Hand-over note: curtain opener, after the visit to the smart-home retailer

The customer sells app-controlled home devices and wants a retrofit curtain opener for renters who can't change their track. It is a small battery-driven robot that hangs from the runners of the existing track and drives itself along it, taking the curtain with it. They plan 100,000 a year.

What it must do
- Move a curtain that takes 10 N to pull. The track carries the curtain's weight. Travel 1.5 m in 20 s or less.
- Work from the phone over Bluetooth, from daylight and from one button on the body, with a status lamp. A short pull on the curtain by hand should also start it.
- Run 2 hours of driving per charge, with enough left to listen for half a year. It charges from an ordinary USB-C phone charger.

What it meets
- Tracks with a smooth, flat underside, which may have a runner slot up to 10 mm wide along the middle.
- Runner eyes that bear 8 to 22 mm below that underside, in line with its middle. They pass nothing thicker than 2 mm.
- The user hangs it and takes it down without tools. A curtain-rod version will follow, so whatever grips the track must be exchangeable by hand.

Limits
- At most 80 mm along the track, 55 mm deep and 155 mm below the track.
- At most 330 g, since some tracks are only glued up.
- It must survive a 100 N downward tug at the middle of the body.
- Indoors, 0 to 45 °C.
- The housing round a lithium battery must be a fire enclosure, UL 94 V-0.

Cost
- At most 14 dollars ex works, battery included. They will compare us with cheap imports, so this one is firm.

The designer's answer:

**What the track asks of the drive**

Travelling 1.5 m in 20 s needs 75 mm/s. The drive must pull the 10 N curtain and also drag the robot's own two runners, which are loaded by whatever presses the robot against the track. With a runner friction of 0.2, the total comes to 17 to 19 N. The hard part is grip. The robot weighs under 3 N, so something must press it upward, and the runner eyes vary by 14 mm in depth.

**Hanging and pressing with the same part**

Two hooks, 59.6 mm apart, hang in two runners with a rubber wheel between them. Hooks set by screw would need adjusting for every track and would lose their pressure as things settle. I put each hook on a slider with 40 mm of lift and an extension spring of 0.58 N/mm. With eyes 8, 14 and 22 mm down, the springs less the weight press the wheel on with 36, 29 and 20 N. For 14 mm: 2 × 27.6 mm × 0.58 − 2.8 = 29 N.

Springs alone fail at the deepest eyes. At a friction of 0.6, 20 N gives only 12 N of grip. The pull also acts 22 mm below the track: 17 × 22 = 374 N mm against a tilting stiffness of 2 × 0.58 × 29.8² = 1,030 N mm/rad, which is about 21°. The tower would touch the track at 8 to 9°.

So each slider has a rack of 1.5 mm pitch and a pawl that lets the spring draw the hook in but not the curtain draw it out. Tilt is then at most one tooth, 3°, and the drag's moment adds to the wheel load. Grip becomes 0.6 × 20 / (1 − 0.6 × 22/30) = 21 N at 22 mm, and 26 N at 8 mm.

**Stacking within 80 by 55 by 155**

Half a year per charge and 2 hours at 1.45 A (2.9 Ah) call for two 18650 cells in parallel, 4 Ah. A third cell adds about 47 g and breaks the mass limit.

- Cells end to end take 130 mm and leave 25 mm of height, too little for a motor under the wheel.
- A pack beside the drive needs 19 mm edge-on, 41.6 mm of drive and two 12 mm hangers: 85 mm before any wall.
- The pack therefore stands upright, 37 × 19 × 69 mm, with the drive above it in a tower and the main board in front.

A motor in line with the axle would need 23.5 mm of wheel, 25 mm of motor and the gears, which is over 55 mm deep. It lies under the wheel instead.

**Wheel and gear train**

The wheel is 20 mm across. One of 28 mm would need 40% more torque for the same pull. Its 23.5 mm width leaves about 6.4 mm of tread on each side of a 10 mm slot.

The cost limit picks the motor: a brushed 130-size, which sees about 4 hours a year, so a brushless motor's life would be paid for and not used. It gives 2.5 mN m at 10,300 rpm. Stages of 11:49, 11:49, 10:38 and 12:17 make 107:1. At an estimated 72% efficiency the wheel gets 0.19 N m, or 19 N at 101 mm/s.

Under the tower's roof there is only about 5.2 mm above the axle at the output gear, so that gear has 17 teeth and a tip radius of 4.9 mm. A 40-tooth idler carries the drive down past the wheel.

The output teeth carry 190/4.25 = 45 N. On 3 mm of face at module 0.5 that is 30 MPa, and about three times as much at the root, too much for acetal. Hence:

- Third and output gear: 42CrMo4, metal injection moulded and hardened.
- Idler, a flat disc: pressed, sintered and hardened.
- First gear: acetal. Second gear: PA6-GF30. Both are moulded.
- Motor pinion: brass, turned and hobbed.

The stainless axle runs in a bronze bush on each side of the wheel, so the track's pressure bypasses the gears. The TPU tyre is moulded over an acetal hub and turns in its own tub. A partition keeps grease off it.

**Hangers that come off by hand**

For the rod version, each hook, slider and spring sits in a side module. Two rigid lugs per module enter the body's flank and carry the vertical load. At 50 N their shear is about 1.5 MPa. Two barbs hold the module on. With the eye at 8 mm, a 10 N drag loads the upper barb with 10 × 116/55 = 21 N.

One ribbed button serves both jobs. The pawl engages by 0.8 mm and the barbs by 1.6 mm, in a travel of 2.5 mm. Half a press frees the hook for hanging up; a full press frees the module. A separate button for each would be clearer to use, but adds parts. It is needed all the same: a press too far under the track can drop the robot on its user, so the barbs must get a release of their own, out of reach of the grip used for hanging up. Still to be worked out are its place and how the latch divides into two slides, each with its own spring and guides, in a module 12 mm wide.

**Making it for the price**

Front and rear shell are moulded in ABS V0, parted along the middle. The wheel slot, lug windows and charging opening are notches that run out to the parting, so they need no side slides. Button and shells share that material for the fire enclosure.

The gear case and its cover, the side covers and the sliders are PA6-GF30 for stiffness, in a V-0 grade. Side housings are ABS V0, caps PC-ABS. The latches are PC V0: acetal would slide better, but doesn't reach V-0. At each tooth the pawl's arm, 1.8 mm thick and about 12 mm long, bends by 0.8 mm. That strains it by 1.5 × 1.8 × 0.8/12² = 1.5%, and PC yields at about 6%. The gear case needs a slide for the wheel's tub and each slider a side core. The hooks are bent from plain 1.6 mm stainless wire, with no thread; a foot trapped under the cap holds them.

Motor, pack, bushes, pins, screws, switch and connectors are bought.

**Electronics and wires**

The main board holds the charger, Bluetooth module, motor driver, switch, lamp and light sensor. Two light guides reach the front. A small board on the motor's tags reads a magnet on the tail shaft. Its sensors take 3 µA and stay on, so a pull by hand is noticed.

One six-wire harness joins the boards, and three wires come from the pack. The hangers have none. The ends of the track are found by current: the drive stops at 1.55 A, which is 20.5 N.

**Assembly and service**

The gears go into their case from the rear, the motor and the front bush from the front, and the wheel from above. The drive is screwed to the rear shell, then come pack and board. Both wire sockets on the main board lie open until the front shell closes them in with four screws. The hangers are built separately and click on last. To change the pack, the hangers come off, then the front shell with its four screws and the main board with its two screws and both plugs.

**Check against the brief**

- 1.5 m in 20 s: not shown yet. By the sum it takes 15 s at 3.7 V. At 3.2 V, (3.2 − 1.6)/0.00195/107 × 10 mm gives 77 mm/s, or just under 20 s; below that it would be too slow, and 2% in hand wouldn't cover a wrong guess of the efficiency. The Bluetooth module therefore starts no run below 3.4 V, read between runs, and asks for a charge, at the cost of some listening time. At 3.4 V the same sum gives 86 mm/s, or 17.4 s, with 15% of speed in hand. But below an efficiency of about 67% the stop at 1.55 A comes before the 19 N that eyes at 8 mm ask, so the gear train's efficiency has to be measured before release.
- 10 N curtain at 8 to 22 mm: to be tested. At 22 mm the tyre slips at 21 N and the drive stops at 20.5 N. That margin is thin and rests on a friction of 0.6; on a dusty track the wheel may slip before the end is detected. Under about 0.52 it no longer gives the 17 N that move the curtain. If real tracks come near that, the hanger springs must become softer with more preload, which adds pressure at 22 mm but not at 8 mm.
- App, daylight, button and lamp: provided for. Start by pull: to be tested. There is no clutch, and a yank above about 0.25 m/s is braked by the motor.
- 2 hours of driving: met, 4/1.45 = 2.8 h down to empty. The stop at 3.4 V takes a little of that, but 2 hours need only 2.9 of the 4 Ah. Half a year of listening: to be tested; 1.1 Ah allows 0.25 mA at most, and less if the robot is still to drive at the end, since the charge below 3.4 V then doesn't count.
- USB-C charging: provided for, 5 V at 1 A, from underneath.
- Track slot and runner eyes: met, with about 6.4 mm of tread on each side of a 10 mm slot, 1.6 mm wire, and lifts of 12 to 26 mm out of 40.
- No tools, exchangeable grip: missed. Both are done by hand, but a press that goes too far in hanging up also unlatches the hanger, and can drop the robot.
- Size: met, 71.4 × 48.5 × 140 mm.
- Mass: about 290 g, to be weighed.
- 100 N tug: to be tested. At 50 N a hook, the wire sees about 630 MPa and one pawl tooth alone 24 MPa. A tug at one side loads one hook with more than half.
- 0 to 45 °C: to be tested. The pack's thermistor guards charging.
- V-0 enclosure: to be tested. V-0 shells alone would leave it open: their flanks have windows for lugs and barbs, which only the hangers cover, and the gear case alone closes the wheel slot above the pack. Side covers, side housings, latches, gear case and the sliders, whose stems fill the housings' tops, are therefore V-0 plastics too. Their rating must hold at the walls used, down to 0.8 mm in the gear case's partition, and the latches' PC has to be tested for spring.
- 14 dollars: not costed. The brushed motor, plastic fast gears, slide-free shells and threadless hooks serve it, but only prices for parts, moulds and assembly at 100,000 a year can show whether it is kept.

**Hangers that can still drop**

The model that follows still has the shared button. That holds up its release, as do the open cost and the open tests.

design.py (build123d, millimetres) builds the pieces and their assembly, and ends with product, the parts list, where each made piece names the folder of its shop programs. Its other words: bodies: what moves as one, the first standing still; joins: how the copies of a body hold; joints: a tree, each at 0 in the pose drawn; after: joints that move first; holds_by: the pair that keeps a setting, or hand, or load; stops: copies that meet at the end of a range; couples: gears, screws, belts and cables; followers: pushed along until they touch; springs: their two ends; cables: drawn only; order: each copy with the way it comes from, and how far; show: about six seconds of the product at work; stands: false if it is held, hung or bolted down; comes_out: pulls right out; limbs: a latch, tab or flap that bends as part of its piece; yearly: how many are made in a year; spec: the ratings, loads, sizes and flows of such a product; drives: what moves each axis. Part 1 of 2:

FILE: design.py
"""Curtain robot: it hangs by two sprung hooks in the runners of a curtain track and drives along the track's underside."""

import functools
import math

from build123d import *


# Outer form: a fully rounded pill with a tower on it
WIDTH, DEPTH, SHOULDER, TOP = 71, 43, 80, 137.3
BODY_W = 47  # between the seams of the hangers
ROUND = DEPTH / 2
TOWER_EDGE_R, TOWER_TOP_R = 7.5, 5.5
TRACK_Y = -1.3  # wheel and hooks lie in this plane
DRAFT, FINE, SHUT = 1, 0.6, 3.5  # walls; ribs and bores; notches, where steel shuts on steel

# Front face
BUTTON_Z, BUTTON_D, FRONT_PITCH = 61.7, 7, 16.5
SENSOR_Z, LAMP_Z = BUTTON_Z - FRONT_PITCH, BUTTON_Z - 2 * FRONT_PITCH
SENSOR_HOLE, LAMP_HOLE = 2.3, 1.6

# Shells
WALL, RIB, LIP_H = 1.8, 1.1, 1.0
INSIDE = ROUND - WALL
CASE_SCREWS = [(x * side, z) for x, z in ((17, 6.5), (17, 129)) for side in (-1, 1)]
CASE_SEAT = 2.0  # under the heads of the case screws
CRADLE_Z = (33, 64.5)
FRAME_Z, FRAME_H = (30.3, 49.5, 64.5, 77.2), 4.5  # ribs that brace the front shell's flanks below and above each catch
LEAD = 0.3  # lead-in of seats, bores and pegs
SKIRT_D, SKIRT_L, SKIRT_FLAT = 8.8, 4, 3.9
BUTTON_GAP, SWITCH_TRAVEL = 0.3, 0.3  # the gap keeps the switch open at all tolerances
BUTTON_TRAVEL = BUTTON_GAP + SWITCH_TRAVEL
GUIDE_D, GUIDE_L, GUIDE_SEAT, GUIDE_Y = 3, 13.8, 8, 1 - ROUND
LABEL_W, LABEL_H, LABEL_T, LABEL_Z, CUT_R = 24, 36, 0.2, 50, 2

# Thread-forming screws: diameter, length, head diameter, head height
CASE_SCREW, SMALL_SCREW = (2, 8, 3.8, 1.66), (1.7, 5, 3.2, 1.41)
CASE_PILOT, SMALL_PILOT, SMALL_CLEAR, SMALL_SINK = 1.7, 1.4, 1.9, 3.5  # pilot holes at their mouths
PIN_D, PIN_SEAT, PIN_SLIP, PIN_RUN = 2, 1.98, 2.1, 2.14  # ISO 2338 pins: their bores in the case, the cover and the plastic gears

# Drive wheel
WHEEL_D, WHEEL_W, WHEEL_Z = 20, 23.5, 130
WHEEL_FRONT, WHEEL_REAR = TRACK_Y - WHEEL_W / 2, TRACK_Y + WHEEL_W / 2
SLOT_W, SLOT_GAP = 19.6, 0.7
HUB_D, HUB_NOSE, HUB_GRIP, SPLINES, SPLINE_W, SPLINE_H = 13.8, 0.3, 7, 6, 1.8, 0.6
COLLAR_D, COLLAR_W, NOSE_D = 15.8, 1.6, 7.2  # the hub's collar keeps the tyre from walking
AXLE_D, AXLE_FLAT, JOURNAL_D, JOURNAL_L, HUB_FIT, GEAR_FIT = 4, 1.5, 2.96, 3.2, -0.04, 0.05
AXLE_EDGE, JOURNAL_EDGE, TYRE_EDGE = 0.3, 0.3, 0.3
BUSH_BORE, BUSH_D, BUSH_L, BUSH_BOSS = 3, 5, 3, 7.4  # ISO 2795 light series

# Gear train, 107:1; pinions are shifted out and wheels in
FAST, SLOW, SHIFT, SMALL_SHIFT = 0.4, 0.5, 0.3, 0.4  # modules; the shift of the last two meshes and of the first three
FAST_T, WHEEL_T, SECOND_T, THIRD_T, PINION_T, IDLER_T, OUTPUT_T = 11, 49, 10, 38, 12, 40, 17
MESH_ANGLES = (-80, -150, -92, -30, 0)  # from the axle to idler, third, second and first gear and motor
MESHES = ((SLOW, OUTPUT_T, IDLER_T), (SLOW, IDLER_T, PINION_T), (SLOW, THIRD_T, SECOND_T), (FAST, WHEEL_T, FAST_T), (FAST, WHEEL_T, FAST_T))
END_PLAY, PINION_BORE, KNURL_D = 0.15, 2, 2.02
GEAR_BUSH_D, GEAR_BUSH_L, GEAR_BUSH_SEAT = 3.025, 3, 3  # third gear and idler run on bronze bushes, 3 u7 in 3 H7
GEAR_BUSH_BORE = 2.05  # as it is left by the sizing mandrel, which goes through all bushes of a gear once they are pressed in
# module, teeth, shift, backlash
MOTOR_PINION, FIRST_WHEEL, FIRST_PINION = (FAST, FAST_T, SMALL_SHIFT, 0.02), (FAST, WHEEL_T, -SMALL_SHIFT, 0.07), (FAST, FAST_T, SMALL_SHIFT, 0.02)
SECOND_WHEEL, SECOND_PINION = (FAST, WHEEL_T, -SMALL_SHIFT, 0.08), (SLOW, SECOND_T, SMALL_SHIFT, 0.03)
THIRD_WHEEL, THIRD_PINION = (SLOW, THIRD_T, -SMALL_SHIFT, 0.07), (SLOW, PINION_T, SHIFT, 0.04)
IDLER_WHEEL, OUTPUT_PINION = (SLOW, IDLER_T, -SHIFT, 0.08), (SLOW, OUTPUT_T, SHIFT, 0.05)

# Gear case, levels along y
CASE_WALL, CASE_FLOOR, CASE_RIM, COVER_T = 1.3, 3.0, 15.9, 1.5
CASE_HALF, CASE_BOTTOM, CASE_KNEE, CASE_NECK, CASE_TOP = 20.8, 79.8, 121.5, 12.6, 134.9
TUB_D, TUB_Y = 21.4, (WHEEL_FRONT - SLOT_GAP, WHEEL_REAR + SLOT_GAP)  # the wheel's own room, open at the top only
PARTITION, AXLE_HOLE = TUB_Y[1] + 0.8, AXLE_D + 0.4  # the gears' side of the wall that keeps grease off the tyre and lint out of the teeth
SHIELD_Y = -2.5  # the front edge of the shelf between motor and cells
GEAR_FRONT, GEAR_REAR = 4.4, CASE_RIM - END_PLAY
SECOND_Y, THIRD_Y, IDLER_Y, FINAL_Y, FIRST_Y = (4.7, 7.2), (7.7, 10.7), (12.3, 15.5), (12.3, 15.3), (12.9, 15.2)  # faces of the large wheels
SLEEVE_D, PIN_END = 3.5, CASE_RIM + COVER_T
GEAR_PIN_L, IDLER_PIN_L = 18, 10
AXLE_FRONT, AXLE_REAR = TUB_Y[0] - 0.6, FINAL_Y[1]  # its shoulders
FRONT_BUSH_END = AXLE_FRONT - END_PLAY - BUSH_L
GEAR_SCREWS = [(16.4, 121), (-16.4, 82.2)]
DRIVE_SCREWS, DRIVE_SEAT = [(-16.4, 121), (16.4, 104.6)], PIN_END + 1.6  # through rear shell and gear cover
GEAR_PEGS, PEG_FIT = [(-10.2, 130), (-8, 82.2)], (1.8, 1.9)  # the first places the cover beside the axle, the second lies in a slot
TOP_DRAFT = 2.1  # of the top, which follows the tower's roof

# 130-size motor and its encoder
MOTOR_D, MOTOR_FLATS, MOTOR_L, MOTOR_FACE, MOTOR_PILOT, MOTOR_HOLES = 20.1, 15.1, 25, 11, 6.15, 12.4
MOTOR_SEAT, MOTOR_TAGS, MOTOR_TAIL_BOSS, SHAFT_D = MOTOR_FACE + 1.4, 15.6, 5, 2
MOTOR_REAR, MOTOR_SCREW_SEAT = MOTOR_FACE - MOTOR_L, MOTOR_FACE + 2
PINION_Y = (12.8, 15.5)
MAGNET_D, MAGNET_T, MAGNET_GAP = 11, 1.5, 1.6
SENSOR_BOARD_T, SENSOR_BOARD_W, SENSOR_BOARD_H, SENSOR_ARM = 1.0, 14.4, 20, (-25.4, -3)  # about the motor's axis; the lower left corner of the socket's arm
SENSOR_SOCKET = (-16.4, 9.3)  # the middle of its mouth
MOTOR_TAIL_HOLE, MOTOR_TAG_HOLE = MOTOR_TAIL_BOSS + 0.2, 1.7
WIRE_PITCH = 2  # JST PH

# Main board and battery
BOARD_T, BOARD_REAR, BOARD_W, BOARD_Z, TONGUE_W, TONGUE_Z = 1.2, -3.35, 38, (10.5, 77.7), 13.6, 1.9
BOARD_FRONT = BOARD_REAR - BOARD_T
EAR_W, EAR_Z, TAB_X, TAB_TOP = 26, 4.1, (-6.5, 4.3), 87.6
BOARD_SCREWS = [(-9.8, 7.1), (-3, 84.4)]  # in the rear shell and in the gear case
BOARD_PEGS = [(9.8, 7.1), (1.6, 84.4)]
BOARD_HOLE, PEG_HOLES = 2.3, (2, 2.4)  # the lower peg places the board, the upper one clocks it
USB_W, USB_H, USB_L, USB_MOUTH, PLUG_FLAT_W = 8.94, 3.16, 6.9, 0.4, 13.2  # USB Type-C receptacle; a plug's grip is 12.35 wide at most
SOCKET_MOUTH, SOCKET_H, PLUG_PROUD, BATTERY_SOCKET_X, MOTOR_SOCKET_X = 75, 5.5, 2.2, -13, 1.4  # JST PH, side entry
SWITCH_W, SWITCH_BODY, SWITCH_H = 6, 3.5, 5
PACK_W, PACK_T, PACK_L, PACK_Z = 37, 19, 69, 10.2
PACK_Y = BOARD_REAR + 1 + PACK_T / 2
PAD_W, PAD_L, PAD_Z, FRONT_PAD_T, REAR_PAD_T = 16, 22, 45, 1.5, 4  # soft foam, squeezed by a third and a quarter

# Hangers, as on the right
FACE = BODY_W / 2 + 0.1
HOOK_X = 29.8
BLOCK_W, BLOCK_Y, BLOCK_R, BLOCK_TOP, CAP_T = 11.8, (-12.5, 27), (5, 4), 93.5, 3.3
BLOCK_BOTTOM, BLOCK_EDGE, BLOCK_SEAM, CAP_RECESS = SHOULDER - 0.06, 0.5, 0.25, 0.6
CAP_SCREWS = [(0, -9.2), (-3.2, 22), (3.2, 22)]
SOCKET_Y, SOCKET_Z, SOCKET_L, SOCKET_W = 11, 88, 12, 3.8  # the block's oblong socket
HOOK_WIRE, HOOK_R, HOOK_NECK_R, HOOK_EYE_Z, HOOK_TIP = 1.6, 4.2, 2.4, 102.6, 10
HOOK_NECK = math.degrees(math.acos(HOOK_NECK_R / (HOOK_NECK_R + HOOK_R)))
LATCH_Z, LATCH_H, LATCH_EDGE, LATCH_PROUD = 41, 24, 29.7, 0.4
LATCH_RIBS, LATCH_RIB_D = ((32, 19), (37, 15), (42, 11)), 1.1  # angle from the front, length

# Inside the hangers
SIDE_WALL, BLOCK_WALL, COVER_X, SLIDE_GAP = 1.5, 1.4, FACE + 1.4, 0.2
LIFT, LATCH_TRAVEL = 40, 2.5
STEM_W, STEM_X, STEM_Z, CHANNEL_W, STOP_H, STOP_OUT = 10.2, 26.75, 22, 6.2, 4, 1.5
STEM_FRONT, STEM_REAR, STOP_Z = TRACK_Y - STEM_W / 2, TRACK_Y + STEM_W / 2, STEM_Z + STOP_H + LIFT + 0.06
SEAT_Y = STEM_FRONT - SLIDE_GAP - RIB  # the latch spring's fixed seat
GUIDE_RIB = (SEAT_Y, SEAT_Y + RIB - 0.05)
PEG_D, ANCHOR_Z, STEM_PEG_Z, PEG_LIP, PEG_LIP_H, SPRING_WIRE = 3, 14, 75, 1, 0.6, 0.8  # the spring's loops lie round these pegs
SPRING_FOOT, SPRING_HEAD = ANCHOR_Z - (PEG_D + SPRING_WIRE) / 2, STEM_PEG_Z + (PEG_D + SPRING_WIRE) / 2
HOOK_END, HOOK_FOOT, CAP_SEAT = BLOCK_BOTTOM + 3.4, 4.6, 1.6  # the plain wire ends in a bent foot, which carries the robot and keeps the hook from turning
HOOK_SHANK = HOOK_EYE_Z - (HOOK_R + HOOK_NECK_R) * math.sin(math.radians(HOOK_NECK)) - HOOK_END
HOOK_SLOT = (TRACK_Y - HOOK_WIRE / 2 - 0.1, TRACK_Y + HOOK_FOOT + 0.2)  # in the cap; it lets the foot pass
LUG_Z, LUG_W, LUG_H, LUG_L, LUG_TAPER, LUG_TIP, WINDOW_LEAD = (26, 58), 6, 3, 6.7, 1.8, (2.6, 1.2), 0.5  # the lugs enter 2 mm ahead of the catches
FOOT_Z, FOOT_SPAN, FOOT_H = (16, 75.5), 28.6, 0.34
SIDE_SCREWS = [(y, z) for y in (-10.8, 10.8) for z in (25, 71.5)]
SIDE_SEAT = FACE + 1.6
SIDE_BOSS = SIDE_SEAT + 1.2
PLATE_X, PLATE_H, PLATE_END, PLATE_GAP = (COVER_X + 0.15, STEM_X - SLIDE_GAP), 22, 12, 0.1
SPINE_Z, SPINE_REAR, SPINE_HEAD = (26.5, 77.6), 2, 5.3  # the part of the latch that runs up behind the stem; both its ends stop on the guide rib
HEAD_SKIN, HEAD_BACK = -17, -13.2
# Two catches; the upper one lies next to the dragged hook, and takes 2 x its pull
CATCH_Z, CATCH_H, CATCH_Y, BARB_Y, CATCH_X, CATCH_TIP = (LATCH_Z, 71), 8, (0.2, 2.2), -1.6, BODY_W / 2 - WALL - 0.15, 18.9
# Ratchet: a springy pawl on the latch lets the spring draw the hook in, but not out again, so that the curtain's drag can't tip the body.
# Half a press of the release button lifts the pawl; a full press frees the catches too.
RACK_PITCH, RACK_DEPTH, RACK_LAND, RACK_TOP, RACK_TEETH = 1.5, 0.9, 0.35, 63.5, 28
PAWL_TEETH, PAWL_ROOT, PAWL_ARM, PAWL_X, PAWL_GAP = 3, 48, (4.4, 6.2), HOOK_X - 0.4, 0.1
PAWL_Z = (RACK_TOP - (PAWL_TEETH - 1) * RACK_PITCH + PAWL_GAP, STOP_Z - PAWL_GAP)  # its head bears on the housing's stop rib
LATCH_SPRING_X, LATCH_SEAT = 27, -14.4
# 0.58 N/mm: 16 N a hook and 29 N on the wheel with the runners' eyes 14 mm under the track; under drag the ratchet adds to it
HANGER_SPRING = dict(wire=SPRING_WIRE, outer=5.8, active_coils=58, free_length=57.2, fitted_length=SPRING_HEAD - SPRING_FOOT)
LATCH_SPRING = dict(wire=0.4, outer=3.5, active_coils=5, free_length=8.4, fitted_length=SEAT_Y - LATCH_SEAT)

LOW = (Align.CENTER, Align.CENTER, Align.MIN)


def train():
    """The place (x, z) and the angle of each shaft, from the axle to the motor, with all teeth in mesh."""
    places, angles = [(0, WHEEL_Z)], [0]
    for way, (module, mine, next_one) in zip(MESH_ANGLES, MESHES):
        reach, (x, z) = module * (mine + next_one) / 2, places[-1]
        places.append((x + reach * math.cos(math.radians(way)), z + reach * math.sin(math.radians(way))))
        angles.append((way + 180 - 180 / next_one + (way - angles[-1]) * mine / next_one) % (360 / next_one))
    return places, angles


SHAFTS, SHAFT_ANGLES = train()
AXLE, IDLER, THIRD, SECOND, FIRST, MOTOR = SHAFTS


# Features with draft. A sketch across x has the coordinates (y, z), one across y (x, z), one across z (x, y).
def across(axis, level):
    return {"x": Plane.YZ.offset(level), "y": Plane.XZ.offset(-level), "z": Plane.XY.offset(level)}[axis]


def draw(sketch, axis, start, end, draft=0, mode=Mode.ADD):
    """Extrudes a sketch that lies at start to end; it narrows on the way by the draft."""
    way = Vector(*(float(axis == name) for name in "xyz")) * math.copysign(1, end - start)
    return extrude(sketch, amount=abs(end - start), dir=way, taper=draft, mode=mode)


def post(axis, start, end, spots, d, draft=FINE, mode=Mode.ADD):
    """Round bosses."""
    with BuildSketch(across(axis, start)) as rounds:
        with Locations(*spots):
            Circle(d / 2)
    return draw(rounds.sketch, axis, start, end, draft, mode)


def bore(axis, start, end, spots, d, draft=0):
    """Round holes."""
    return post(axis, start, end, spots, d, draft, Mode.SUBTRACT)


def mouth(axis, level, inward, spots, d, size=LEAD):
    """The lead-in of holes that start at level and run toward plus (inward 1) or minus."""
    return bore(axis, level, level + inward * (size + 0.1), spots, d + 2 * size, 45)


def peg(axis, start, end, spots, d, draft=0):
    """Round pegs with a lead-in."""
    neck = end - math.copysign(LEAD, end - start)
    post(axis, start, neck, spots, d + 2 * abs(neck - start) * math.tan(math.radians(draft)), draft)
    post(axis, neck, end, spots, d, 45)


def pad(axis, start, end, u, v, draft=FINE, r=0, mode=Mode.ADD):
    """A rib or pad that spans the ranges u and v."""
    with BuildSketch(across(axis, start)) as outline:
        with Locations((sum(u) / 2, sum(v) / 2)):
            if r:
                RectangleRounded(abs(u[1] - u[0]), abs(v[1] - v[0]), r)
            else:
                Rectangle(abs(u[1] - u[0]), abs(v[1] - v[0]))
    return draw(outline.sketch, axis, start, end, draft, mode)


def pocket(axis, start, end, u, v, draft=FINE, r=0):
    return pad(axis, start, end, u, v, draft, r, Mode.SUBTRACT)


def about(middle, size):
    return middle - size / 2, middle + size / 2


def teeth(level, module, count, shift, backlash):
    """The outline of a spur gear with a pressure angle of 20 degrees; one tooth points along x."""
    pressure, pitch_r = math.radians(20), module * count / 2
    base_r, root_r, tip_r = pitch_r * math.cos(pressure), pitch_r - module * (1.25 - shift), pitch_r + module * (1 + shift)
    foot_r = max(base_r, root_r)
    involute = lambda r: math.tan(math.acos(base_r / r)) - math.acos(base_r / r)
    half = lambda r: (module * (math.pi / 2 + 2 * shift * math.tan(pressure)) - backlash) / (2 * pitch_r) + involute(pitch_r) - involute(max(r, base_r))
    flank = lambda k, r, side: Vector(r, 0).rotate(Axis.Z, 360 * k / count + side * math.degrees(half(r)))
    edges = []
    for k in range(count):
        for side in (-1, 1):
            edges.append(Edge.make_three_point_arc(*(flank(k, r, side) for r in (foot_r, (foot_r + tip_r) / 2, tip_r))))
            if foot_r > root_r:
                edges.append(Edge.make_line(flank(k, root_r, side), flank(k, foot_r, side)))
        edges.append(Edge.make_three_point_arc(flank(k, tip_r, -1), flank(k, tip_r, 0), flank(k, tip_r, 1)))
        edges.append(Edge.make_three_point_arc(flank(k, root_r, 1), flank(k + 0.5, root_r, 0), flank(k + 1, root_r, -1)))
    with BuildSketch(across("z", level)) as outline:
        make_face(edges)
    return outline.sketch


def axle_section(level, play):
    """The bore that takes the axle; its flat carries the torque."""
    with BuildSketch(across("z", level)) as outline:
        Circle((AXLE_D + play) / 2)
        with Locations((AXLE_FLAT + play / 2, 0)):
            Rectangle(AXLE_D, AXLE_D, align=(Align.MIN, Align.CENTER), mode=Mode.SUBTRACT)
    return outline.sketch


# Body
@functools.cache
def pill(inset):
    """The rounded form that body and hangers share, inset from the skin and running on above the shoulder."""
    with BuildPart() as form:
        with BuildSketch(across("z", ROUND)):
            SlotCenterToCenter(WIDTH - DEPTH, DEPTH - 2 * inset)
        extrude(amount=TOP)
        with BuildSketch(across("z", ROUND)):
            SlotCenterToCenter(WIDTH - DEPTH, DEPTH - 2 * inset)
            split(bisect_by=Plane.XZ)
        revolve(axis=Axis((0, 0, ROUND), (1, 0, 0)))
    return form.part


@functools.cache
def half_body(inset, side):
    """The front (side -1) or rear (side 1) half of the body as a solid, inset from the skin."""
    wide, lean = BODY_W / 2 - inset, DEPTH * math.tan(math.radians(DRAFT))
    with BuildPart() as tower:
        with BuildSketch(across("z", SHOULDER - inset)) as plan:
            Polygon((side * wide, 0), (side * (wide - lean), side * DEPTH), (side * (lean - wide), side * DEPTH), (-side * wide, 0), align=None)
            SlotCenterToCenter(WIDTH - DEPTH, DEPTH - 2 * inset, mode=Mode.INTERSECT)
            fillet(plan.vertices().filter_by(lambda v: abs(v.X) > wide - lean and abs(v.Y) > 1), TOWER_EDGE_R - inset)
        extrude(amount=TOP - SHOULDER + inset + 1)
        pad("y", 0, side * DEPTH, about(0, WIDTH), (0, TOP - inset), DRAFT, mode=Mode.INTERSECT)
        fillet(tower.faces().sort_by(Axis.Z)[-1].edges().filter_by(lambda e: abs(e.center().Y) > 1), TOWER_TOP_R - inset)
    with BuildPart() as half:
        pad("y", 0, side * DEPTH, about(0, 2 * wide), (-DEPTH, TOP), DRAFT)
        add(pill(inset), mode=Mode.INTERSECT)
        split(bisect_by=across("z", SHOULDER - inset), keep=Keep.BOTTOM)
        add(tower.part)
    return half.part


def rim(inset):
    """The body's outline in the parting plane."""
    return half_body(inset, -1).faces().sort_by(Axis.Y)[-1]


@functools.cache
def hollow_half(side):
    with BuildPart() as shell:
        add(half_body(0, side))
        add(half_body(WALL, side), mode=Mode.SUBTRACT)
    return shell.part


def lug_outline(level, z, width=LUG_W, height=LUG_H):
    end = height / 2 - width / 2 * math.tan(math.radians(SHUT))
    corners = [(width / 2, -end), (width / 2, end), (0, height / 2)]
    with BuildSketch(across("x", level)) as outline:
        with Locations((0, z)):
            Polygon(*corners, *[(-y, -v) for y, v in corners], align=None)
    return outline.sketch


@functools.cache
def shell_notches(side):
    """The wheel slot, and the windows for the hangers' lugs and latches and for the charging socket; each opens toward the parting."""
    start, flare = -side * 2, 4 * math.tan(math.radians(SHUT))
    with BuildPart() as notches:
        pad("y", start, (WHEEL_REAR + SLOT_GAP) if side > 0 else (WHEEL_FRONT - SLOT_GAP), about(0, SLOT_W + flare), (TOP - 4, TOP + 4), SHUT)
        for flank in (-1, 1):
            wall = about(flank * BODY_W / 2, 6)
            for z in LUG_Z:
                pad("y", start, side * (LUG_W / 2 + 0.15), wall, about(z, LUG_H + 0.2 + flare), SHUT)
                with BuildPart():  # the window's lead-in
                    loft([lug_outline(flank * (BODY_W / 2 - WINDOW_LEAD - 0.3 + out), z, LUG_W - 0.3 + 2 * out, LUG_H - 0.35 + 2 * out) for out in (0, 4)])
                    pad("y", start, side * (LUG_W / 2 + 1.4), wall, about(z, LUG_H + 3), SHUT, mode=Mode.INTERSECT)
            for z in CATCH_Z:
                pad("y", start, (CATCH_Y[1] + LATCH_TRAVEL + 0.3) if side > 0 else 0, wall, about(z, CATCH_H + 2), SHUT)
        if side < 0:
            pad("y", start, BOARD_REAR - 0.2, about(0, USB_W + 1.1), (-3, 4), SHUT)
    return notches.part


def shell_bosses(side, start, d):
    """The four screw bosses, each tied to the nearest wall."""
    post("y", start, side * ROUND, CASE_SCREWS, d, -FINE)
    for x, z in CASE_SCREWS:
        tie = ((x, math.copysign(BODY_W / 2, x)), about(z, RIB - 0.2)) if z > SHOULDER else (about(x, RIB - 0.2), (0, z))
        pad("y", side * 1.5, side * ROUND, *tie, -FINE)


def plug_flat(side):
    """A flat round the charging socket, so that a plug's grip lets it go right home."""
    pocket("y", side * 5, 0, about(0, PLUG_FLAT_W), (-1, USB_MOUTH), DRAFT)


def bush_cradle(side, start):
    """A half ring that takes the wheel's load from a bush boss of the gear case."""
    with BuildSketch(across("y", start)) as cradle:
        with Locations(AXLE):
            Circle(BUSH_BOSS / 2 + 0.1 + RIB)
            Circle(BUSH_BOSS / 2 + 0.1, mode=Mode.SUBTRACT)
            Rectangle(2 * BUSH_BOSS, BUSH_BOSS, align=(Align.CENTER, Align.MIN), mode=Mode.SUBTRACT)
    draw(cradle.sketch, "y", start, side * ROUND, -FINE)


def frames():
    """Ribs across the front shell, which run up its flanks and hold the board's edges down."""
    edge, ledge = BOARD_W / 2 + 0.4, BOARD_FRONT - 0.05
    half = [(edge + 0.1, 1), (edge, ledge), (edge - 2.1, ledge), (edge - 2.2, ledge - 6), (edge - 8, -ROUND - 1)]
    for z in FRAME_Z:
        pad("y", -0.3, -ROUND, about(0, BODY_W), about(z, RIB - 0.2), -FINE)
    with BuildSketch() as opening:
        Polygon(*half, *[(-x, y) for x, y in reversed(half)], align=None)
    draw(opening.sketch, "z", 0, SHOULDER, mode=Mode.SUBTRACT)
    for z in FRAME_Z:
        pad("y", FRAME_H - INSIDE, -ROUND, about(0, BODY_W), about(z, RIB - 0.2), -FINE)


def make_front_shell():
    guides = [(0, SENSOR_Z), (0, LAMP_Z)]
    with BuildPart() as shell:
        frames()
        shell_bosses(-1, 0, 4.2)
        bush_cradle(-1, TUB_Y[0] - CASE_WALL - 0.3)
        pad("y", FRONT_BUSH_END - 0.6, -ROUND, about(0, RIB), (WHEEL_Z - BUSH_BOSS / 2 - 0.5, WHEEL_Z + BUSH_D / 2), 0)  # keeps the front bush in
        post("y", -INSIDE + SKIRT_L + 0.6, -ROUND, [(0, BUTTON_Z)], SKIRT_D + 2.4, -FINE)  # button guide
        post("y", GUIDE_Y + GUIDE_SEAT - 1, -ROUND, guides, GUIDE_D + 2, -DRAFT)  # light guide sockets
        add(half_body(WALL / 2, -1), mode=Mode.INTERSECT)
        add(hollow_half(-1))
        with BuildPart() as lip:
            extrude(rim(WALL / 2 + 0.05), amount=LIP_H, dir=(0, 1, 0))
            chamfer(lip.faces().sort_by(Axis.Y)[-1].edges(), LEAD)
            extrude(rim(WALL), amount=LIP_H, dir=(0, 1, 0), mode=Mode.SUBTRACT)
            pocket("y", 0, LIP_H, about(0, PLUG_FLAT_W + 2), about(0, 4 * WALL), 0)
        add(shell_notches(-1), mode=Mode.SUBTRACT)
        plug_flat(-1)
        pocket("y", 2, BOARD_FRONT - 0.25, about(0, TONGUE_W + 0.8), (TONGUE_Z - 0.35, 5))  # room for the board's tongue
        bore("y", 0, -INSIDE + 1, [s for s in CASE_SCREWS if s[1] > SHOULDER], CASE_PILOT, FINE)
        bore("y", 0, -10.5, [s for s in CASE_SCREWS if s[1] < SHOULDER], CASE_PILOT, FINE)
        bore("y", -INSIDE, -INSIDE + SKIRT_L + 1, [(0, BUTTON_Z)], SKIRT_D + 0.3, -FINE)
        bore("y", GUIDE_Y + GUIDE_SEAT, GUIDE_Y, guides, GUIDE_D + 0.06, FINE)
        mouth("y", GUIDE_Y + GUIDE_SEAT - 1, -1, guides, GUIDE_D)
        for z, d in ((BUTTON_Z, BUTTON_D), (SENSOR_Z, SENSOR_HOLE), (LAMP_Z, LAMP_HOLE)):
            bore("y", -INSIDE, -ROUND, [(0, z)], d)
    return shell.part


def make_rear_shell():
    """It carries drive, pack and board, so that every plug and wire lies open until the front shell closes them in."""
    board_posts = BOARD_SCREWS[:1] + BOARD_PEGS[:1]
    with BuildPart() as shell:
        for z in (*CRADLE_Z, CASE_BOTTOM - 0.7):  # the pack's cradles; the top one is the gear case's shelf too
            pad("y", PACK_Y - 2, ROUND, about(0, BODY_W), about(z, RIB - 0.1), -FINE)
        with BuildSketch():
            with Locations((0, PACK_Y)):
                SlotOverall(PACK_W + 0.4, PACK_T + 0.4)
                Polygon((PACK_W / 2 + 0.2, 0), (PACK_W / 2 + 1.2, -3), (-PACK_W / 2 - 1.2, -3), (-PACK_W / 2 - 0.2, 0), align=None)
        extrude(amount=SHOULDER + 1, dir=(0, 0, 1), mode=Mode.SUBTRACT)
        shell_bosses(1, 0, 6.2)
        bush_cradle(1, PIN_END + 0.1)
        post("y", PIN_END, ROUND, DRIVE_SCREWS, 6.2, 0)  # the drive is screwed to these
        post("y", BOARD_REAR, ROUND, board_posts, 3.6, -FINE)
        for x, z in board_posts:
            pad("y", 1.5, ROUND, about(x, RIB - 0.2), (0, z), -FINE)
        with BuildPart(mode=Mode.INTERSECT):
            add(half_body(WALL / 2, 1))
            pad("y", 0, BOARD_FRONT, about(0, BODY_W), (0, TOP), 0)
        add(hollow_half(1))
        peg("y", BOARD_REAR, BOARD_FRONT - 0.8, BOARD_PEGS[:1], PEG_FIT[0])
        with BuildSketch(across("y", 0)):  # rebate for the front shell's lip
            add(across("y", 0).to_local_coords(rim(WALL / 2 - 0.05)))
            add(across("y", 0).to_local_coords(rim(WALL + 0.1)), mode=Mode.SUBTRACT)
            Rectangle(PLUG_FLAT_W + 1.4, 4 * WALL, mode=Mode.SUBTRACT)
        extrude(amount=-LIP_H - 0.15, mode=Mode.SUBTRACT)
        add(shell_notches(1), mode=Mode.SUBTRACT)
        plug_flat(1)
        for seat, screws in ((CASE_SEAT, CASE_SCREWS), (DRIVE_SEAT, DRIVE_SCREWS)):
            bore("y", seat, ROUND + 1, screws, CASE_SCREW[2] + 0.3, -FINE)
            bore("y", 0, seat, screws, CASE_SCREW[0] + 0.3)
        bore("y", BOARD_REAR, BOARD_REAR + 8, BOARD_SCREWS[:1], SMALL_PILOT, FINE)
        pocket("y", ROUND, ROUND - LABEL_T, about(0, LABEL_W + 0.6), about(LABEL_Z, LABEL_H + 0.6), 0, CUT_R + 0.3)
    return shell.part


def make_button():
    """From its face inward."""
    with BuildPart() as button:
        post("z", WALL, 0, [(0, 0)], BUTTON_D - 0.3, DRAFT)
        fillet(button.edges().sort_by(Axis.Z)[0], 0.2)
        post("z", WALL, WALL + SKIRT_L, [(0, 0)], SKIRT_D)
        split(bisect_by=across("x", SKIRT_FLAT), keep=Keep.BOTTOM)  # keeps the gate's mark off the guide
        bore("z", WALL + SKIRT_L, WALL + 1, [(0, 0)], SKIRT_D - 3, DRAFT)
        bore("z", WALL + 1, WALL - 0.3, [(0, 0)], BUTTON_D - 2.2, DRAFT)
        post("z", WALL - 0.3, ROUND + BOARD_FRONT - SWITCH_H - BUTTON_GAP, [(0, 0)], 2.4)
    return button.part


def make_light_guide():
    with BuildPart() as guide:
        for end in (0, GUIDE_L):
            post("z", GUIDE_SEAT, end, [(0, 0)], GUIDE_D)
        chamfer(guide.edges().sort_by(Axis.Z)[0], 0.2)
    return guide.part


def make_label():
    with BuildPart() as label:
        pad("z", 0, LABEL_T, about(0, LABEL_W), about(0, LABEL_H), 0, CUT_R)
    return label.part


def make_foam_pad(thickness):
    with BuildPart() as foam:
        pad("z", 0, thickness, about(0, PAD_W), about(0, PAD_L), 0, CUT_R)
    return foam.part


def make_front_pad():
    return make_foam_pad(FRONT_PAD_T)


def make_rear_pad():
    return make_foam_pad(REAR_PAD_T)


# Drive but for the tyre
def case_outline(level, inset=0, half=CASE_HALF):
    corners = [(half, CASE_BOTTOM), (half, CASE_KNEE), (CASE_NECK, CASE_KNEE + 4), (CASE_NECK, CASE_TOP)]
    with BuildSketch(across("y", level)) as outline:
        Polygon(*corners, *[(-x, z) for x, z in reversed(corners)], align=None)
        fillet(outline.vertices().filter_by(lambda v: v.Y < CASE_TOP - 1), 2)
        if inset:
            offset(amount=-inset, kind=Kind.INTERSECTION)
    return outline.sketch


def motor_well(grown):
    """The corner of the gear case in which the motor lies, as ranges of x and z."""
    return (MOTOR[0] - MOTOR_FLATS / 2 - 0.15 - grown, CASE_HALF + 5), about(MOTOR[1], MOTOR_D + 0.4 + 2 * grown)


def motor_holes():
    return [(MOTOR[0], z) for z in about(MOTOR[1], MOTOR_HOLES)]


def tub_outline(level, d):
    """Round under the axle, and open upward."""
    with BuildSketch(across("y", level)) as outline:
        with Locations(AXLE):
            Circle(d / 2)
            Polygon((d / 2, 0), (d / 2 + 0.2, d), (-d / 2 - 0.2, d), (-d / 2, 0), align=None)
    return outline.sketch


@functools.cache
def tub():
    """The wheel's room; a slide forms it."""
    with BuildPart() as room:
        draw(tub_outline(TUB_Y[1] + 1, TUB_D), "y", TUB_Y[1] + 1, TUB_Y[0] - 1)
        pad("z", CASE_TOP, WHEEL_Z - TUB_D, about(0, 2 * TUB_D), TUB_Y, mode=Mode.INTERSECT)
    return room.part


@functools.cache
def gear_chamber():
    """The room inside the gear case, between its bosses."""
    with BuildPart() as room:
        draw(case_outline(CASE_RIM, CASE_WALL), "y", CASE_RIM, CASE_FLOOR, FINE)
        pad("y", CASE_RIM, CASE_FLOOR, about(0, 9), (WHEEL_Z, CASE_TOP + 2), SHUT)  # here the tower's roof closes it over the output gear
        post("y", CASE_RIM, CASE_FLOOR, [SECOND], FAST * (WHEEL_T + 2) + 0.6)  # room for the second wheel's tips
        pocket("y", MOTOR_SEAT, CASE_FLOOR, *motor_well(RIB), -FINE)
        bore("y", MOTOR_SCREW_SEAT, MOTOR_SEAT, motor_holes(), 4.4)
        draw(tub_outline(PARTITION, TUB_D + 2 * CASE_WALL), "y", PARTITION, CASE_FLOOR, -FINE, Mode.SUBTRACT)
        bore("y", CASE_RIM, CASE_FLOOR, GEAR_SCREWS + GEAR_PEGS, 3.8, -FINE)
        bore("y", CASE_RIM, CASE_FLOOR, DRIVE_SCREWS, 4.2, -FINE)
        pocket("y", CASE_RIM, CASE_FLOOR, (DRIVE_SCREWS[1][0], CASE_HALF), about(DRIVE_SCREWS[1][1], RIB), -FINE)
        bore("y", GEAR_FRONT - END_PLAY, CASE_FLOOR, [FIRST, SECOND, THIRD], 4.6)
        bore("y", THIRD_Y[0] - END_PLAY, CASE_FLOOR, [THIRD], SLEEVE_D, -FINE)
        bore("y", IDLER_Y[0] - END_PLAY, CASE_FLOOR, [IDLER], 5, -FINE)
    return room.part


def make_gear_case():
    outside, pin_floor, well = CASE_FLOOR - CASE_WALL, PIN_END - GEAR_PIN_L, motor_well(0)
    with BuildPart() as case:
        draw(case_outline(CASE_RIM), "y", CASE_RIM, SHIELD_Y, FINE)
        pocket("y", outside, SHIELD_Y - 1, (-BODY_W, well[0][0] + 0.5), (0, TOP), -FINE)
        pocket("y", outside, SHIELD_Y - 1, about(0, BODY_W), (MOTOR[1], TOP), 0)
        draw(tub_outline(outside, TUB_D + 2 * CASE_WALL), "y", outside, TUB_Y[0] - CASE_WALL, DRAFT)
        pad("y", CASE_RIM, -ROUND, about(0, 2 * BODY_W), (0, CASE_TOP), TOP_DRAFT, mode=Mode.INTERSECT)
        peg("y", TUB_Y[0] - CASE_WALL, FRONT_BUSH_END - 0.4, [AXLE], BUSH_BOSS)
        post("y", outside, pin_floor - 1.2, [FIRST, SECOND, THIRD], 4.4)
        post("y", outside, BOARD_REAR, BOARD_SCREWS[1:], 3.9)
        post("y", outside, BOARD_REAR, BOARD_PEGS[1:], 3)
        peg("y", BOARD_REAR, BOARD_FRONT - 0.8, BOARD_PEGS[1:], PEG_FIT[0])
        pocket("y", MOTOR_FACE, SHIELD_Y - 1, *well, -FINE)
        add(gear_chamber(), mode=Mode.SUBTRACT)
        add(tub(), mode=Mode.SUBTRACT)
        peg("y", CASE_RIM, PIN_END, GEAR_PEGS, PEG_FIT[0])
        bore("y", outside, PIN_END - IDLER_PIN_L - 1.2, [IDLER], 2.4, DRAFT)
        bore("y", THIRD_Y[0], pin_floor, [FIRST, SECOND, THIRD], PIN_SEAT)
        bore("y", IDLER_Y[0], PIN_END - IDLER_PIN_L, [IDLER], PIN_SEAT)
        for face, pins in ((GEAR_FRONT, [FIRST, SECOND]), (THIRD_Y[0], [THIRD]), (IDLER_Y[0], [IDLER])):
            mouth("y", face - END_PLAY, -1, pins, PIN_SEAT)
        bore("y", CASE_RIM, CASE_FLOOR + 1, GEAR_SCREWS, SMALL_PILOT + 0.1, FINE)
        bore("y", CASE_RIM, CASE_FLOOR + 1, DRIVE_SCREWS, CASE_PILOT + 0.05, FINE)
        bore("y", BOARD_REAR, outside, BOARD_SCREWS[1:], SMALL_PILOT + 0.1, FINE)
        bore("y", PARTITION, AXLE_FRONT - 1, [AXLE], AXLE_HOLE)
        bore("y", AXLE_FRONT - END_PLAY, FRONT_BUSH_END - 0.4, [AXLE], BUSH_D - 0.04)
        mouth("y", FRONT_BUSH_END - 0.4, 1, [AXLE], BUSH_D - 0.04)
        bore("y", MOTOR_SEAT, MOTOR_FACE, [MOTOR], MOTOR_PILOT + 0.1)
        mouth("y", MOTOR_FACE, 1, [MOTOR], MOTOR_PILOT + 0.1)
        bore("y", MOTOR_SCREW_SEAT, MOTOR_FACE, motor_holes(), 2.3)
    return case.part


def make_gear_cover():
    bush_floor = AXLE_REAR + END_PLAY + BUSH_L
    faces = ((FIRST, FIRST_Y[1] + END_PLAY), (SECOND, CASE_RIM), (THIRD, CASE_RIM), (IDLER, IDLER_Y[1] + END_PLAY))  # that the gears run against
    with BuildPart() as cover:
        draw(case_outline(CASE_RIM, half=CASE_HALF - 0.4), "y", CASE_RIM, PIN_END)  # clear of the tower's rounded corners
        chamfer(cover.faces().sort_by(Axis.Y)[-1].edges(), 0.7)
        post("y", PIN_END, bush_floor + 0.8, [AXLE], BUSH_BOSS, 0)
        chamfer(cover.faces().sort_by(Axis.Y)[-1].edges(), 0.7)
        for pin, face in faces:
            post("y", face, PIN_END + 1.3, [pin], 4.4, 0)
            bore("y", face, PIN_END + 0.3, [pin], PIN_SLIP)
            mouth("y", face, 1, [pin], PIN_SLIP)
        bore("y", CASE_RIM, bush_floor, [AXLE], BUSH_D - 0.04)
        mouth("y", CASE_RIM, 1, [AXLE], BUSH_D - 0.04)
        bore("y", bush_floor, bush_floor + 1, [AXLE], BUSH_BORE + 0.6)
        bore("y", CASE_RIM, PIN_END, GEAR_SCREWS, SMALL_CLEAR + 0.2)
        bore("y", CASE_RIM, PIN_END, DRIVE_SCREWS, CASE_SCREW[0] + 0.4)
        bore("y", CASE_RIM, PIN_END, GEAR_PEGS[:1], PEG_FIT[1])
        mouth("y", CASE_RIM, 1, GEAR_PEGS[:1], PEG_FIT[1])
        with BuildSketch(across("y", CASE_RIM)) as slot:
            with Locations(GEAR_PEGS[1]):
                SlotOverall(PEG_FIT[1] + 0.6, PEG_FIT[1], rotation=90)
        draw(slot.sketch, "y", CASE_RIM, PIN_END, mode=Mode.SUBTRACT)
    return cover.part


def web(faces):
    """Thins a moulded wheel between hub and rim, from both faces."""
    for start, way in zip(faces, (1, -1)):
        with BuildSketch(across("z", start)) as recess:
            Circle(FAST * WHEEL_T / 2 - 1.9)
            Circle(4.2, mode=Mode.SUBTRACT)
        draw(recess.sketch, "z", start, start + way * 0.5, mode=Mode.SUBTRACT)


def make_first_gear():
    """Like all gears, from its rear end forward."""
    wheel, length = (0, FIRST_Y[1] - FIRST_Y[0]), FIRST_Y[1] - GEAR_FRONT
    with BuildPart() as gear:
        draw(teeth(wheel[0], *FIRST_WHEEL), "z", *wheel)
        web(wheel)
        post("z", length - 3.4, wheel[1], [(0, 0)], FAST * (FAST_T + 2 + 2 * SMALL_SHIFT) + 0.1, -FINE)
        draw(teeth(length - 3.4, *FIRST_PINION), "z", length - 3.4, length)
        bore("z", 0, length, [(0, 0)], PIN_RUN)
        mouth("z", length, -1, [(0, 0)], PIN_RUN)
    return gear.part


def make_second_gear():
    wheel, length = (GEAR_REAR - SECOND_Y[1], GEAR_REAR - SECOND_Y[0]), GEAR_REAR - GEAR_FRONT
    pinion = GEAR_REAR - THIRD_Y[1] - 0.3
    with BuildPart() as gear:
        draw(teeth(wheel[0], *SECOND_WHEEL), "z", *wheel)
        web(wheel)
        draw(teeth(pinion, *SECOND_PINION), "z", pinion, wheel[0])
        post("z", 0, pinion, [(0, 0)], SLEEVE_D, -FINE)
        post("z", wheel[1], length, [(0, 0)], 8, 0)
        bore("z", 0, length, [(0, 0)], PIN_RUN)
        mouth("z", length, -1, [(0, 0)], PIN_RUN)
    return gear.part


def bush_seat(d, length):
    bore("z", 0, length, [(0, 0)], d)
    for face, inward in ((0, 1), (length, -1)):
        mouth("z", face, inward, [(0, 0)], GEAR_BUSH_SEAT)


def make_third_gear(seat=GEAR_BUSH_SEAT):
    wheel = (GEAR_REAR - THIRD_Y[1], GEAR_REAR - THIRD_Y[0])
    with BuildPart() as gear:
        draw(teeth(0, *THIRD_PINION), "z", 0, wheel[0])
        draw(teeth(wheel[0], *THIRD_WHEEL), "z", *wheel)
        bush_seat(seat, wheel[1])
    return gear.part


def make_idler(seat=GEAR_BUSH_SEAT):
    width = IDLER_Y[1] - IDLER_Y[0]
    with BuildPart() as gear:
        draw(teeth(0, *IDLER_WHEEL), "z", 0, width)
        bush_seat(seat, width)
    return gear.part


def make_output_gear():
    width = FINAL_Y[1] - FINAL_Y[0]
    with BuildPart() as gear:
        draw(teeth(0, *OUTPUT_PINION), "z", 0, width)
        draw(axle_section(0, GEAR_FIT), "z", 0, width, mode=Mode.SUBTRACT)
    return gear.part


def make_pinion():
    width = PINION_Y[1] - PINION_Y[0]
    with BuildPart() as gear:
        draw(teeth(0, *MOTOR_PINION), "z", 0, width)
        bore("z", 0, width, [(0, 0)], PINION_BORE)
        chamfer(gear.edges().filter_by(lambda e: e.is_closed).sort_by(Axis.Z)[-1], LEAD)
    return gear.part


def make_axle():
    """From its rear shoulder forward."""
    length = AXLE_REAR - AXLE_FRONT
    with BuildPart() as axle:
        post("z", 0, length, [(0, 0)], AXLE_D, 0)
        chamfer(axle.edges().filter_by(GeomType.CIRCLE), AXLE_EDGE)
        post("z", -JOURNAL_L, length + JOURNAL_L, [(0, 0)], JOURNAL_D, 0)
        chamfer([axle.edges().sort_by(Axis.Z)[k] for k in (0, -1)], JOURNAL_EDGE)
        pocket("z", 0, length, (AXLE_FLAT, AXLE_D), about(0, AXLE_D), 0)
    return axle.part


def splined(level, d):
    with BuildSketch(across("z", level)) as outline:
        Circle(d / 2)
        with PolarLocations(d / 2, SPLINES):
            Rectangle(2 * SPLINE_H, SPLINE_W)
    return outline.sketch


@functools.cache
def hub_body():
    """The hub as a solid, about the middle of the wheel; its splines carry the torque, and its collar holds the tyre along the axle."""
    with BuildPart() as body:
        for way in (-1, 1):
            draw(splined(0, HUB_D), "z", 0, way * WHEEL_W / 2, FINE)
            post("z", 0, way * COLLAR_W / 2, [(0, 0)], COLLAR_D, 0)
    return body.part


def make_wheel_hub():
    with BuildPart() as hub:
        add(hub_body())
        for way in (-1, 1):
            bore("z", way * 0.7, way * WHEEL_W / 2, [(0, 0)], HUB_D - 3.2, -DRAFT)
            post("z", 0, way * (WHEEL_W / 2 + HUB_NOSE), [(0, 0)], NOSE_D, DRAFT)
            bore("z", way * HUB_GRIP, way * WHEEL_W, [(0, 0)], AXLE_D + 2 * LEAD, -FINE)
            draw(axle_section(way * HUB_GRIP, HUB_FIT + 2 * LEAD), "z", way * HUB_GRIP, way * (HUB_GRIP - 1), 20, Mode.SUBTRACT)
        draw(axle_section(-HUB_GRIP, HUB_FIT), "z", -HUB_GRIP, HUB_GRIP, mode=Mode.SUBTRACT)
    return hub.part


def make_tyre():
    with BuildPart() as tyre:
        Cylinder(WHEEL_D / 2, WHEEL_W)
        fillet(tyre.edges().filter_by(GeomType.CIRCLE), TYRE_EDGE)
        add(hub_body(), mode=Mode.SUBTRACT)  # moulded over the hub
    return tyre.part


def make_bush(inside, outside, length):
    with BuildPart() as bush:
        post("z", 0, length, [(0, 0)], outside, 0)
        bore("z", 0, length, [(0, 0)], inside)
        chamfer(bush.edges().filter_by(GeomType.CIRCLE), 0.15)
    return bush.part


def make_motor():
    """From its mounting face back to its tags."""
    with BuildPart() as motor:
        post("z", 0, MOTOR_L, [(0, 0)], MOTOR_D, 0)
        pad("z", 0, MOTOR_L, about(0, MOTOR_FLATS), about(0, MOTOR_D + 1), 0, mode=Mode.INTERSECT)
        post("z", 0, -1.6, [(0, 0)], MOTOR_PILOT, 0)
        post("z", MOTOR_L, MOTOR_L + 1.5, [(0, 0)], MOTOR_TAIL_BOSS, 0)
        for y in about(0, MOTOR_TAGS):
            pad("z", MOTOR_L, MOTOR_L + 2.2, about(0, 1.5), about(y, 0.4), 0)
        bore("z", -2, MOTOR_L + 2, [(0, 0)], SHAFT_D + 0.04)
        bore("z", 2, MOTOR_L - 6, [(0, 0)], 12.6)
        bore("z", 0, 2.5, [(0, y) for y in about(0, MOTOR_HOLES)], 2)
    return motor.part


def make_motor_rotor():
    with BuildPart() as rotor:
        post("z", MOTOR_FACE - PINION_Y[1], MOTOR_L + SENSOR_BOARD_T + MAGNET_GAP + MAGNET_T, [(0, 0)], SHAFT_D, 0)
        chamfer(rotor.edges().filter_by(GeomType.CIRCLE), 0.2)
        post("z", MOTOR_FACE - PINION_Y[1] + 0.2, MOTOR_FACE - PINION_Y[0], [(0, 0)], KNURL_D, 0)
        post("z", 2.2, MOTOR_L - 6.2, [(0, 0)], 12, 0)
    return rotor.part


def make_magnet_ring():
    with BuildPart() as ring:
        post("z", 0, MAGNET_T, [(0, 0)], MAGNET_D, 0)
        bore("z", 0, MAGNET_T, [(0, 0)], SHAFT_D - 0.03)
    return ring.part


# Electrics
def make_sensor_board():
    (left, right), (low, high), (arm_x, arm_y) = about(0, SENSOR_BOARD_W), about(0, SENSOR_BOARD_H), SENSOR_ARM
    with BuildPart() as board:
        with BuildSketch() as outline:
            Polygon((left, low), (right, low), (right, high), (arm_x, high), (arm_x, arm_y), (left, arm_y), align=None)
            fillet(outline.vertices(), 1)
        extrude(amount=SENSOR_BOARD_T)
        bore("z", 0, SENSOR_BOARD_T, [(0, 0)], MOTOR_TAIL_HOLE)
        bore("z", 0, SENSOR_BOARD_T, [(0, y) for y in about(0, MOTOR_TAGS)], MOTOR_TAG_HOLE)
    return board.part


def board_corners():
    half = [(TONGUE_W / 2, TONGUE_Z), (TONGUE_W / 2, EAR_Z), (EAR_W / 2, EAR_Z), (EAR_W / 2, BOARD_Z[0]), (BOARD_W / 2, BOARD_Z[0]), (BOARD_W / 2, BOARD_Z[1])]
    tab = [(TAB_X[1], BOARD_Z[1]), (TAB_X[1], TAB_TOP), (TAB_X[0], TAB_TOP), (TAB_X[0], BOARD_Z[1])]
    return half + tab + [(-x, y) for x, y in reversed(half)]


def make_main_board():
    with BuildPart() as board:
        with BuildSketch() as outline:
            Polygon(*board_corners(), align=None)
            fillet(outline.vertices(), 1)
        extrude(amount=BOARD_T)
        bore("z", 0, BOARD_T, BOARD_SCREWS, BOARD_HOLE)
        for spot, d in zip(BOARD_PEGS, PEG_HOLES):
            bore("z", 0, BOARD_T, [spot], d)
    return board.part


def make_usb_socket():
    """From its mouth up; the mouth is 8.34 x 2.56, to USB Type-C."""
    with BuildPart() as socket:
        with BuildSketch():
            RectangleRounded(USB_W, USB_H, 1.3)
        extrude(amount=USB_L)
        pocket("z", 0, 6.2, about(0, 8.34), about(0, 2.56), 0, 1.1)
        pad("z", 1.5, 6.2, about(0, 6.7), about(0, 0.7), 0)
    return socket.part


def make_socket(ways):
    """A JST PH socket, from its mouth down; the board lies at y = 0."""
    span = WIRE_PITCH * (ways - 1)
    with BuildPart() as socket:
        pad("z", 0, -6, about(0, span + 5.9), (-SOCKET_H, 0), 0)
        pocket("z", 0, -4.7, about(0, span + 3.74), (-SOCKET_H + 0.7, -0.7), 0)
        pocket("z", 0, -4, about(0, span - 0.8), (-SOCKET_H, -1), 0)
        for k in range(ways):
            pad("z", -6, -8.6, about(k * WIRE_PITCH - span / 2, 0.5), (-0.5, 0), 0)
    return socket.part


def make_plug(ways):
    span = WIRE_PITCH * (ways - 1)
    with BuildPart() as plug:
        pad("z", PLUG_PROUD, -4.7, about(0, span + 3.8), (-SOCKET_H + 0.7, -0.7), 0)
        pad("z", PLUG_PROUD, -3.8, about(0, span - 1), (-SOCKET_H + 0.1, -1), 0)  # key
    return plug.part

def make_switch():
    with BuildPart() as switch:
        Box(SWITCH_W, SWITCH_W, SWITCH_BODY, align=LOW)
        bore("z", SWITCH_BODY, SWITCH_BODY - 0.5, [(0, 0)], 3.6)
        bore("z", SWITCH_BODY - 0.5, SWITCH_BODY - 1.5 - SWITCH_TRAVEL, [(0, 0)], 4.6)
    return switch.part


def make_switch_plunger():
    with BuildPart() as plunger:
        post("z", SWITCH_BODY - 1.5, SWITCH_BODY - 0.5, [(0, 0)], 4.5, 0)
        post("z", SWITCH_BODY - 0.5, SWITCH_H, [(0, 0)], 3.5, 0)
    return plunger.part


def make_battery_pack():
    with BuildPart() as pack:
        with BuildSketch():
            SlotOverall(PACK_W, PACK_T)
        extrude(amount=PACK_L)
        fillet(pack.faces().sort_by(Axis.Z)[0].edges(), 1.5)
        fillet(pack.faces().sort_by(Axis.Z)[-1].edges(), 0.5)
    return pack.part


# Hangers
@functools.cache
def side_body(inset):
    """The right side module as a solid, inset from the skin."""
    with BuildPart() as form:
        pad("x", FACE, WIDTH, about(0, 2 * DEPTH), (-DEPTH, SHOULDER - inset), DRAFT)
        add(pill(inset), mode=Mode.INTERSECT)
    return form.part


def latch_outline(level, gap, middle=0):
    """The release button as seen from the front."""
    high, edge, lean = LATCH_H / 2 - gap, LATCH_EDGE - 1.6 * gap, math.tan(math.radians(SHUT))
    corners = [(FACE - 1, high + lean), (edge, high - (edge - FACE) * lean)]
    with BuildSketch(across("y", level)) as outline:
        Polygon(*[(x, middle - z) for x, z in corners], *[(x, middle + z) for x, z in reversed(corners)], align=None)
        fillet(outline.vertices().group_by(Axis.X)[-1], 2 - gap)
    return outline.sketch


@functools.cache
def side_notches():
    """The openings of the right side housing for the release button and the stem."""
    with BuildPart() as notches:
        pad("x", FACE - 1, WIDTH / 2, about(TRACK_Y, STEM_W + 1.8), (SHOULDER - SIDE_WALL - 1.1, SHOULDER + 4), SHUT)
        add(pill(SIDE_WALL), mode=Mode.INTERSECT)
        draw(latch_outline(-DEPTH, 0, LATCH_Z), "y", -DEPTH, HEAD_BACK + LATCH_TRAVEL + 0.2)
    return notches.part


@functools.cache
def right_housing():
    outer, roof, clear = WIDTH / 2, SHOULDER - SIDE_WALL / 2, PLATE_X[1] + 0.15
    near, far = STEM_REAR + SLIDE_GAP + 0.05, STEM_REAR + STOP_OUT + SLIDE_GAP + 0.05
    with BuildPart() as housing:
        # guide ribs, with a way for the latch under them
        pad("x", COVER_X, outer, GUIDE_RIB, (STEM_Z - 0.5, roof), -FINE)
        pocket("x", COVER_X, clear, about(0, DEPTH), about(LATCH_Z, PLATE_H + 2 * PLATE_GAP), 0)
        pad("x", clear, outer, (far, far + RIB), (STEM_Z - 0.5, STOP_Z + RIB), -FINE)
        pocket("x", clear, PAWL_X + 0.2, (near, DEPTH), (PAWL_Z[0] - 0.8, STOP_Z + RIB), 0)
        pad("x", clear, outer, (near, near + RIB), (STOP_Z, roof), -FINE)
        pad("x", clear, outer, (near, PAWL_ARM[1] + LATCH_TRAVEL), (STOP_Z, STOP_Z + RIB), -FINE)  # stops the stem and backs the pawl
        # seat of the latch spring; it stands so high that the spring bears on it before the latch is down
        pad("x", FACE + 0.2, clear, GUIDE_RIB, about(LATCH_Z, 3.6), 0)
        for z in about(LATCH_Z, LATCH_SPRING["outer"] + 1.6):
            pad("x", clear, outer, (SEAT_Y - 1.6, SEAT_Y + 0.5), about(z, 1), -FINE)
        # bosses of the screws and the spring's anchor
        post("x", SIDE_BOSS, outer, SIDE_SCREWS, 3.8, -FINE)
        post("x", COVER_X + 1.2, outer, [(TRACK_Y, ANCHOR_Z)], PEG_D - 0.1, -FINE)
        post("x", COVER_X + 1.2, COVER_X + 0.2, [(TRACK_Y, ANCHOR_Z)], PEG_D - 0.1, 35)
        pad("x", HOOK_X + 1, outer, about(TRACK_Y, RIB), (ANCHOR_Z - 4, ANCHOR_Z), -FINE)
        add(side_body(SIDE_WALL / 2), mode=Mode.INTERSECT)
        with BuildPart():
            add(side_body(0))
            fillet(faces().sort_by(Axis.Z)[-1].edges().filter_by(lambda e: e.center().X > FACE + 1), 0.5)
            add(side_body(SIDE_WALL), mode=Mode.SUBTRACT)
        add(side_notches(), mode=Mode.SUBTRACT)
        bore("x", SIDE_BOSS, SIDE_SEAT + SMALL_SCREW[1] + 0.6, SIDE_SCREWS, SMALL_PILOT)
    return housing.part


def make_right_housing():
    return right_housing()


def make_left_housing():
    with BuildPart() as housing:
        mirror(right_housing(), Plane.YZ)
    return housing.part


@functools.cache
def right_cover():
    anchor, top, rail = [(TRACK_Y, ANCHOR_Z)], SHOULDER - SIDE_WALL - 0.15, about(SIDE_SCREWS[-1][0], RIB)
    with BuildPart() as cover:
        pad("x", FACE, COVER_X, about(0, DEPTH), (0, top), 0)
        add(pill(SIDE_WALL + 0.12), mode=Mode.INTERSECT)
        pocket("x", FACE, COVER_X, (-DEPTH, HEAD_SKIN + LATCH_TRAVEL + 0.3), about(LATCH_Z, LATCH_H + 0.2), 0)
        pad("x", FACE, PLATE_X[1], about(TRACK_Y, STEM_W + 0.2), (top - 0.4, BLOCK_BOTTOM - 0.55), 0)  # closes the stem's opening
        for y in about(TRACK_Y, STEM_W - 3):  # rails for the stem
            pad("x", COVER_X, PLATE_X[1], about(y, RIB), (STEM_Z, SPINE_Z[0] - 0.3), 0)
        for z in ((SIDE_SCREWS[0][1], LATCH_Z - PLATE_H / 2 - PLATE_GAP), (PAWL_ROOT + PLATE_GAP, SIDE_SCREWS[-1][1])):  # their ends guide the latch
            pad("x", COVER_X, SIDE_BOSS, rail, z, 0)
        for z in LUG_Z:
            neck = FACE - LUG_L + LUG_TAPER
            loft([lug_outline(FACE, z), lug_outline(neck, z, LUG_W - 0.1, LUG_H - 0.1), lug_outline(FACE - LUG_L, z, *LUG_TIP)], ruled=True)
        post("x", FACE, FACE - FOOT_H, [(y, z) for y in about(0, FOOT_SPAN) for z in FOOT_Z], 3, 0)  # feet, which stand on the body's drafted flank
        post("x", COVER_X, SIDE_BOSS, SIDE_SCREWS, SMALL_SINK + 2.2, 0)
        post("x", COVER_X, HOOK_X - HANGER_SPRING["outer"] / 2 - 0.1, anchor, PEG_D + 2.2, 0)
        bore("x", FACE, SIDE_SEAT, SIDE_SCREWS, SMALL_SINK)
        bore("x", SIDE_SEAT, SIDE_BOSS, SIDE_SCREWS, SMALL_CLEAR + 0.1)
        bore("x", HOOK_X, COVER_X, anchor, PEG_D + 0.1)
        pocket("x", FACE, COVER_X, about(sum(GUIDE_RIB) / 2, RIB + 0.6), about(LATCH_Z, 4.2), 0)
        for z in CATCH_Z:
            pocket("x", FACE, COVER_X, (BARB_Y - 0.3, CATCH_Y[1] + LATCH_TRAVEL), about(z, CATCH_H + 0.5), 0)
    return cover.part


def make_right_cover():
    return right_cover()


def make_left_cover():
    with BuildPart() as cover:
        mirror(right_cover(), Plane.YZ)
    return cover.part


def block_outline(level, x, inset=0):
    with BuildSketch(across("z", level)) as outline:
        with Locations((x, sum(BLOCK_Y) / 2)):
            Rectangle(BLOCK_W - 2 * inset, BLOCK_Y[1] - BLOCK_Y[0] - 2 * inset)
        for end, r in zip((0, -1), BLOCK_R):
            fillet(outline.vertices().group_by(Axis.Y)[end], r - inset)
    return outline.sketch
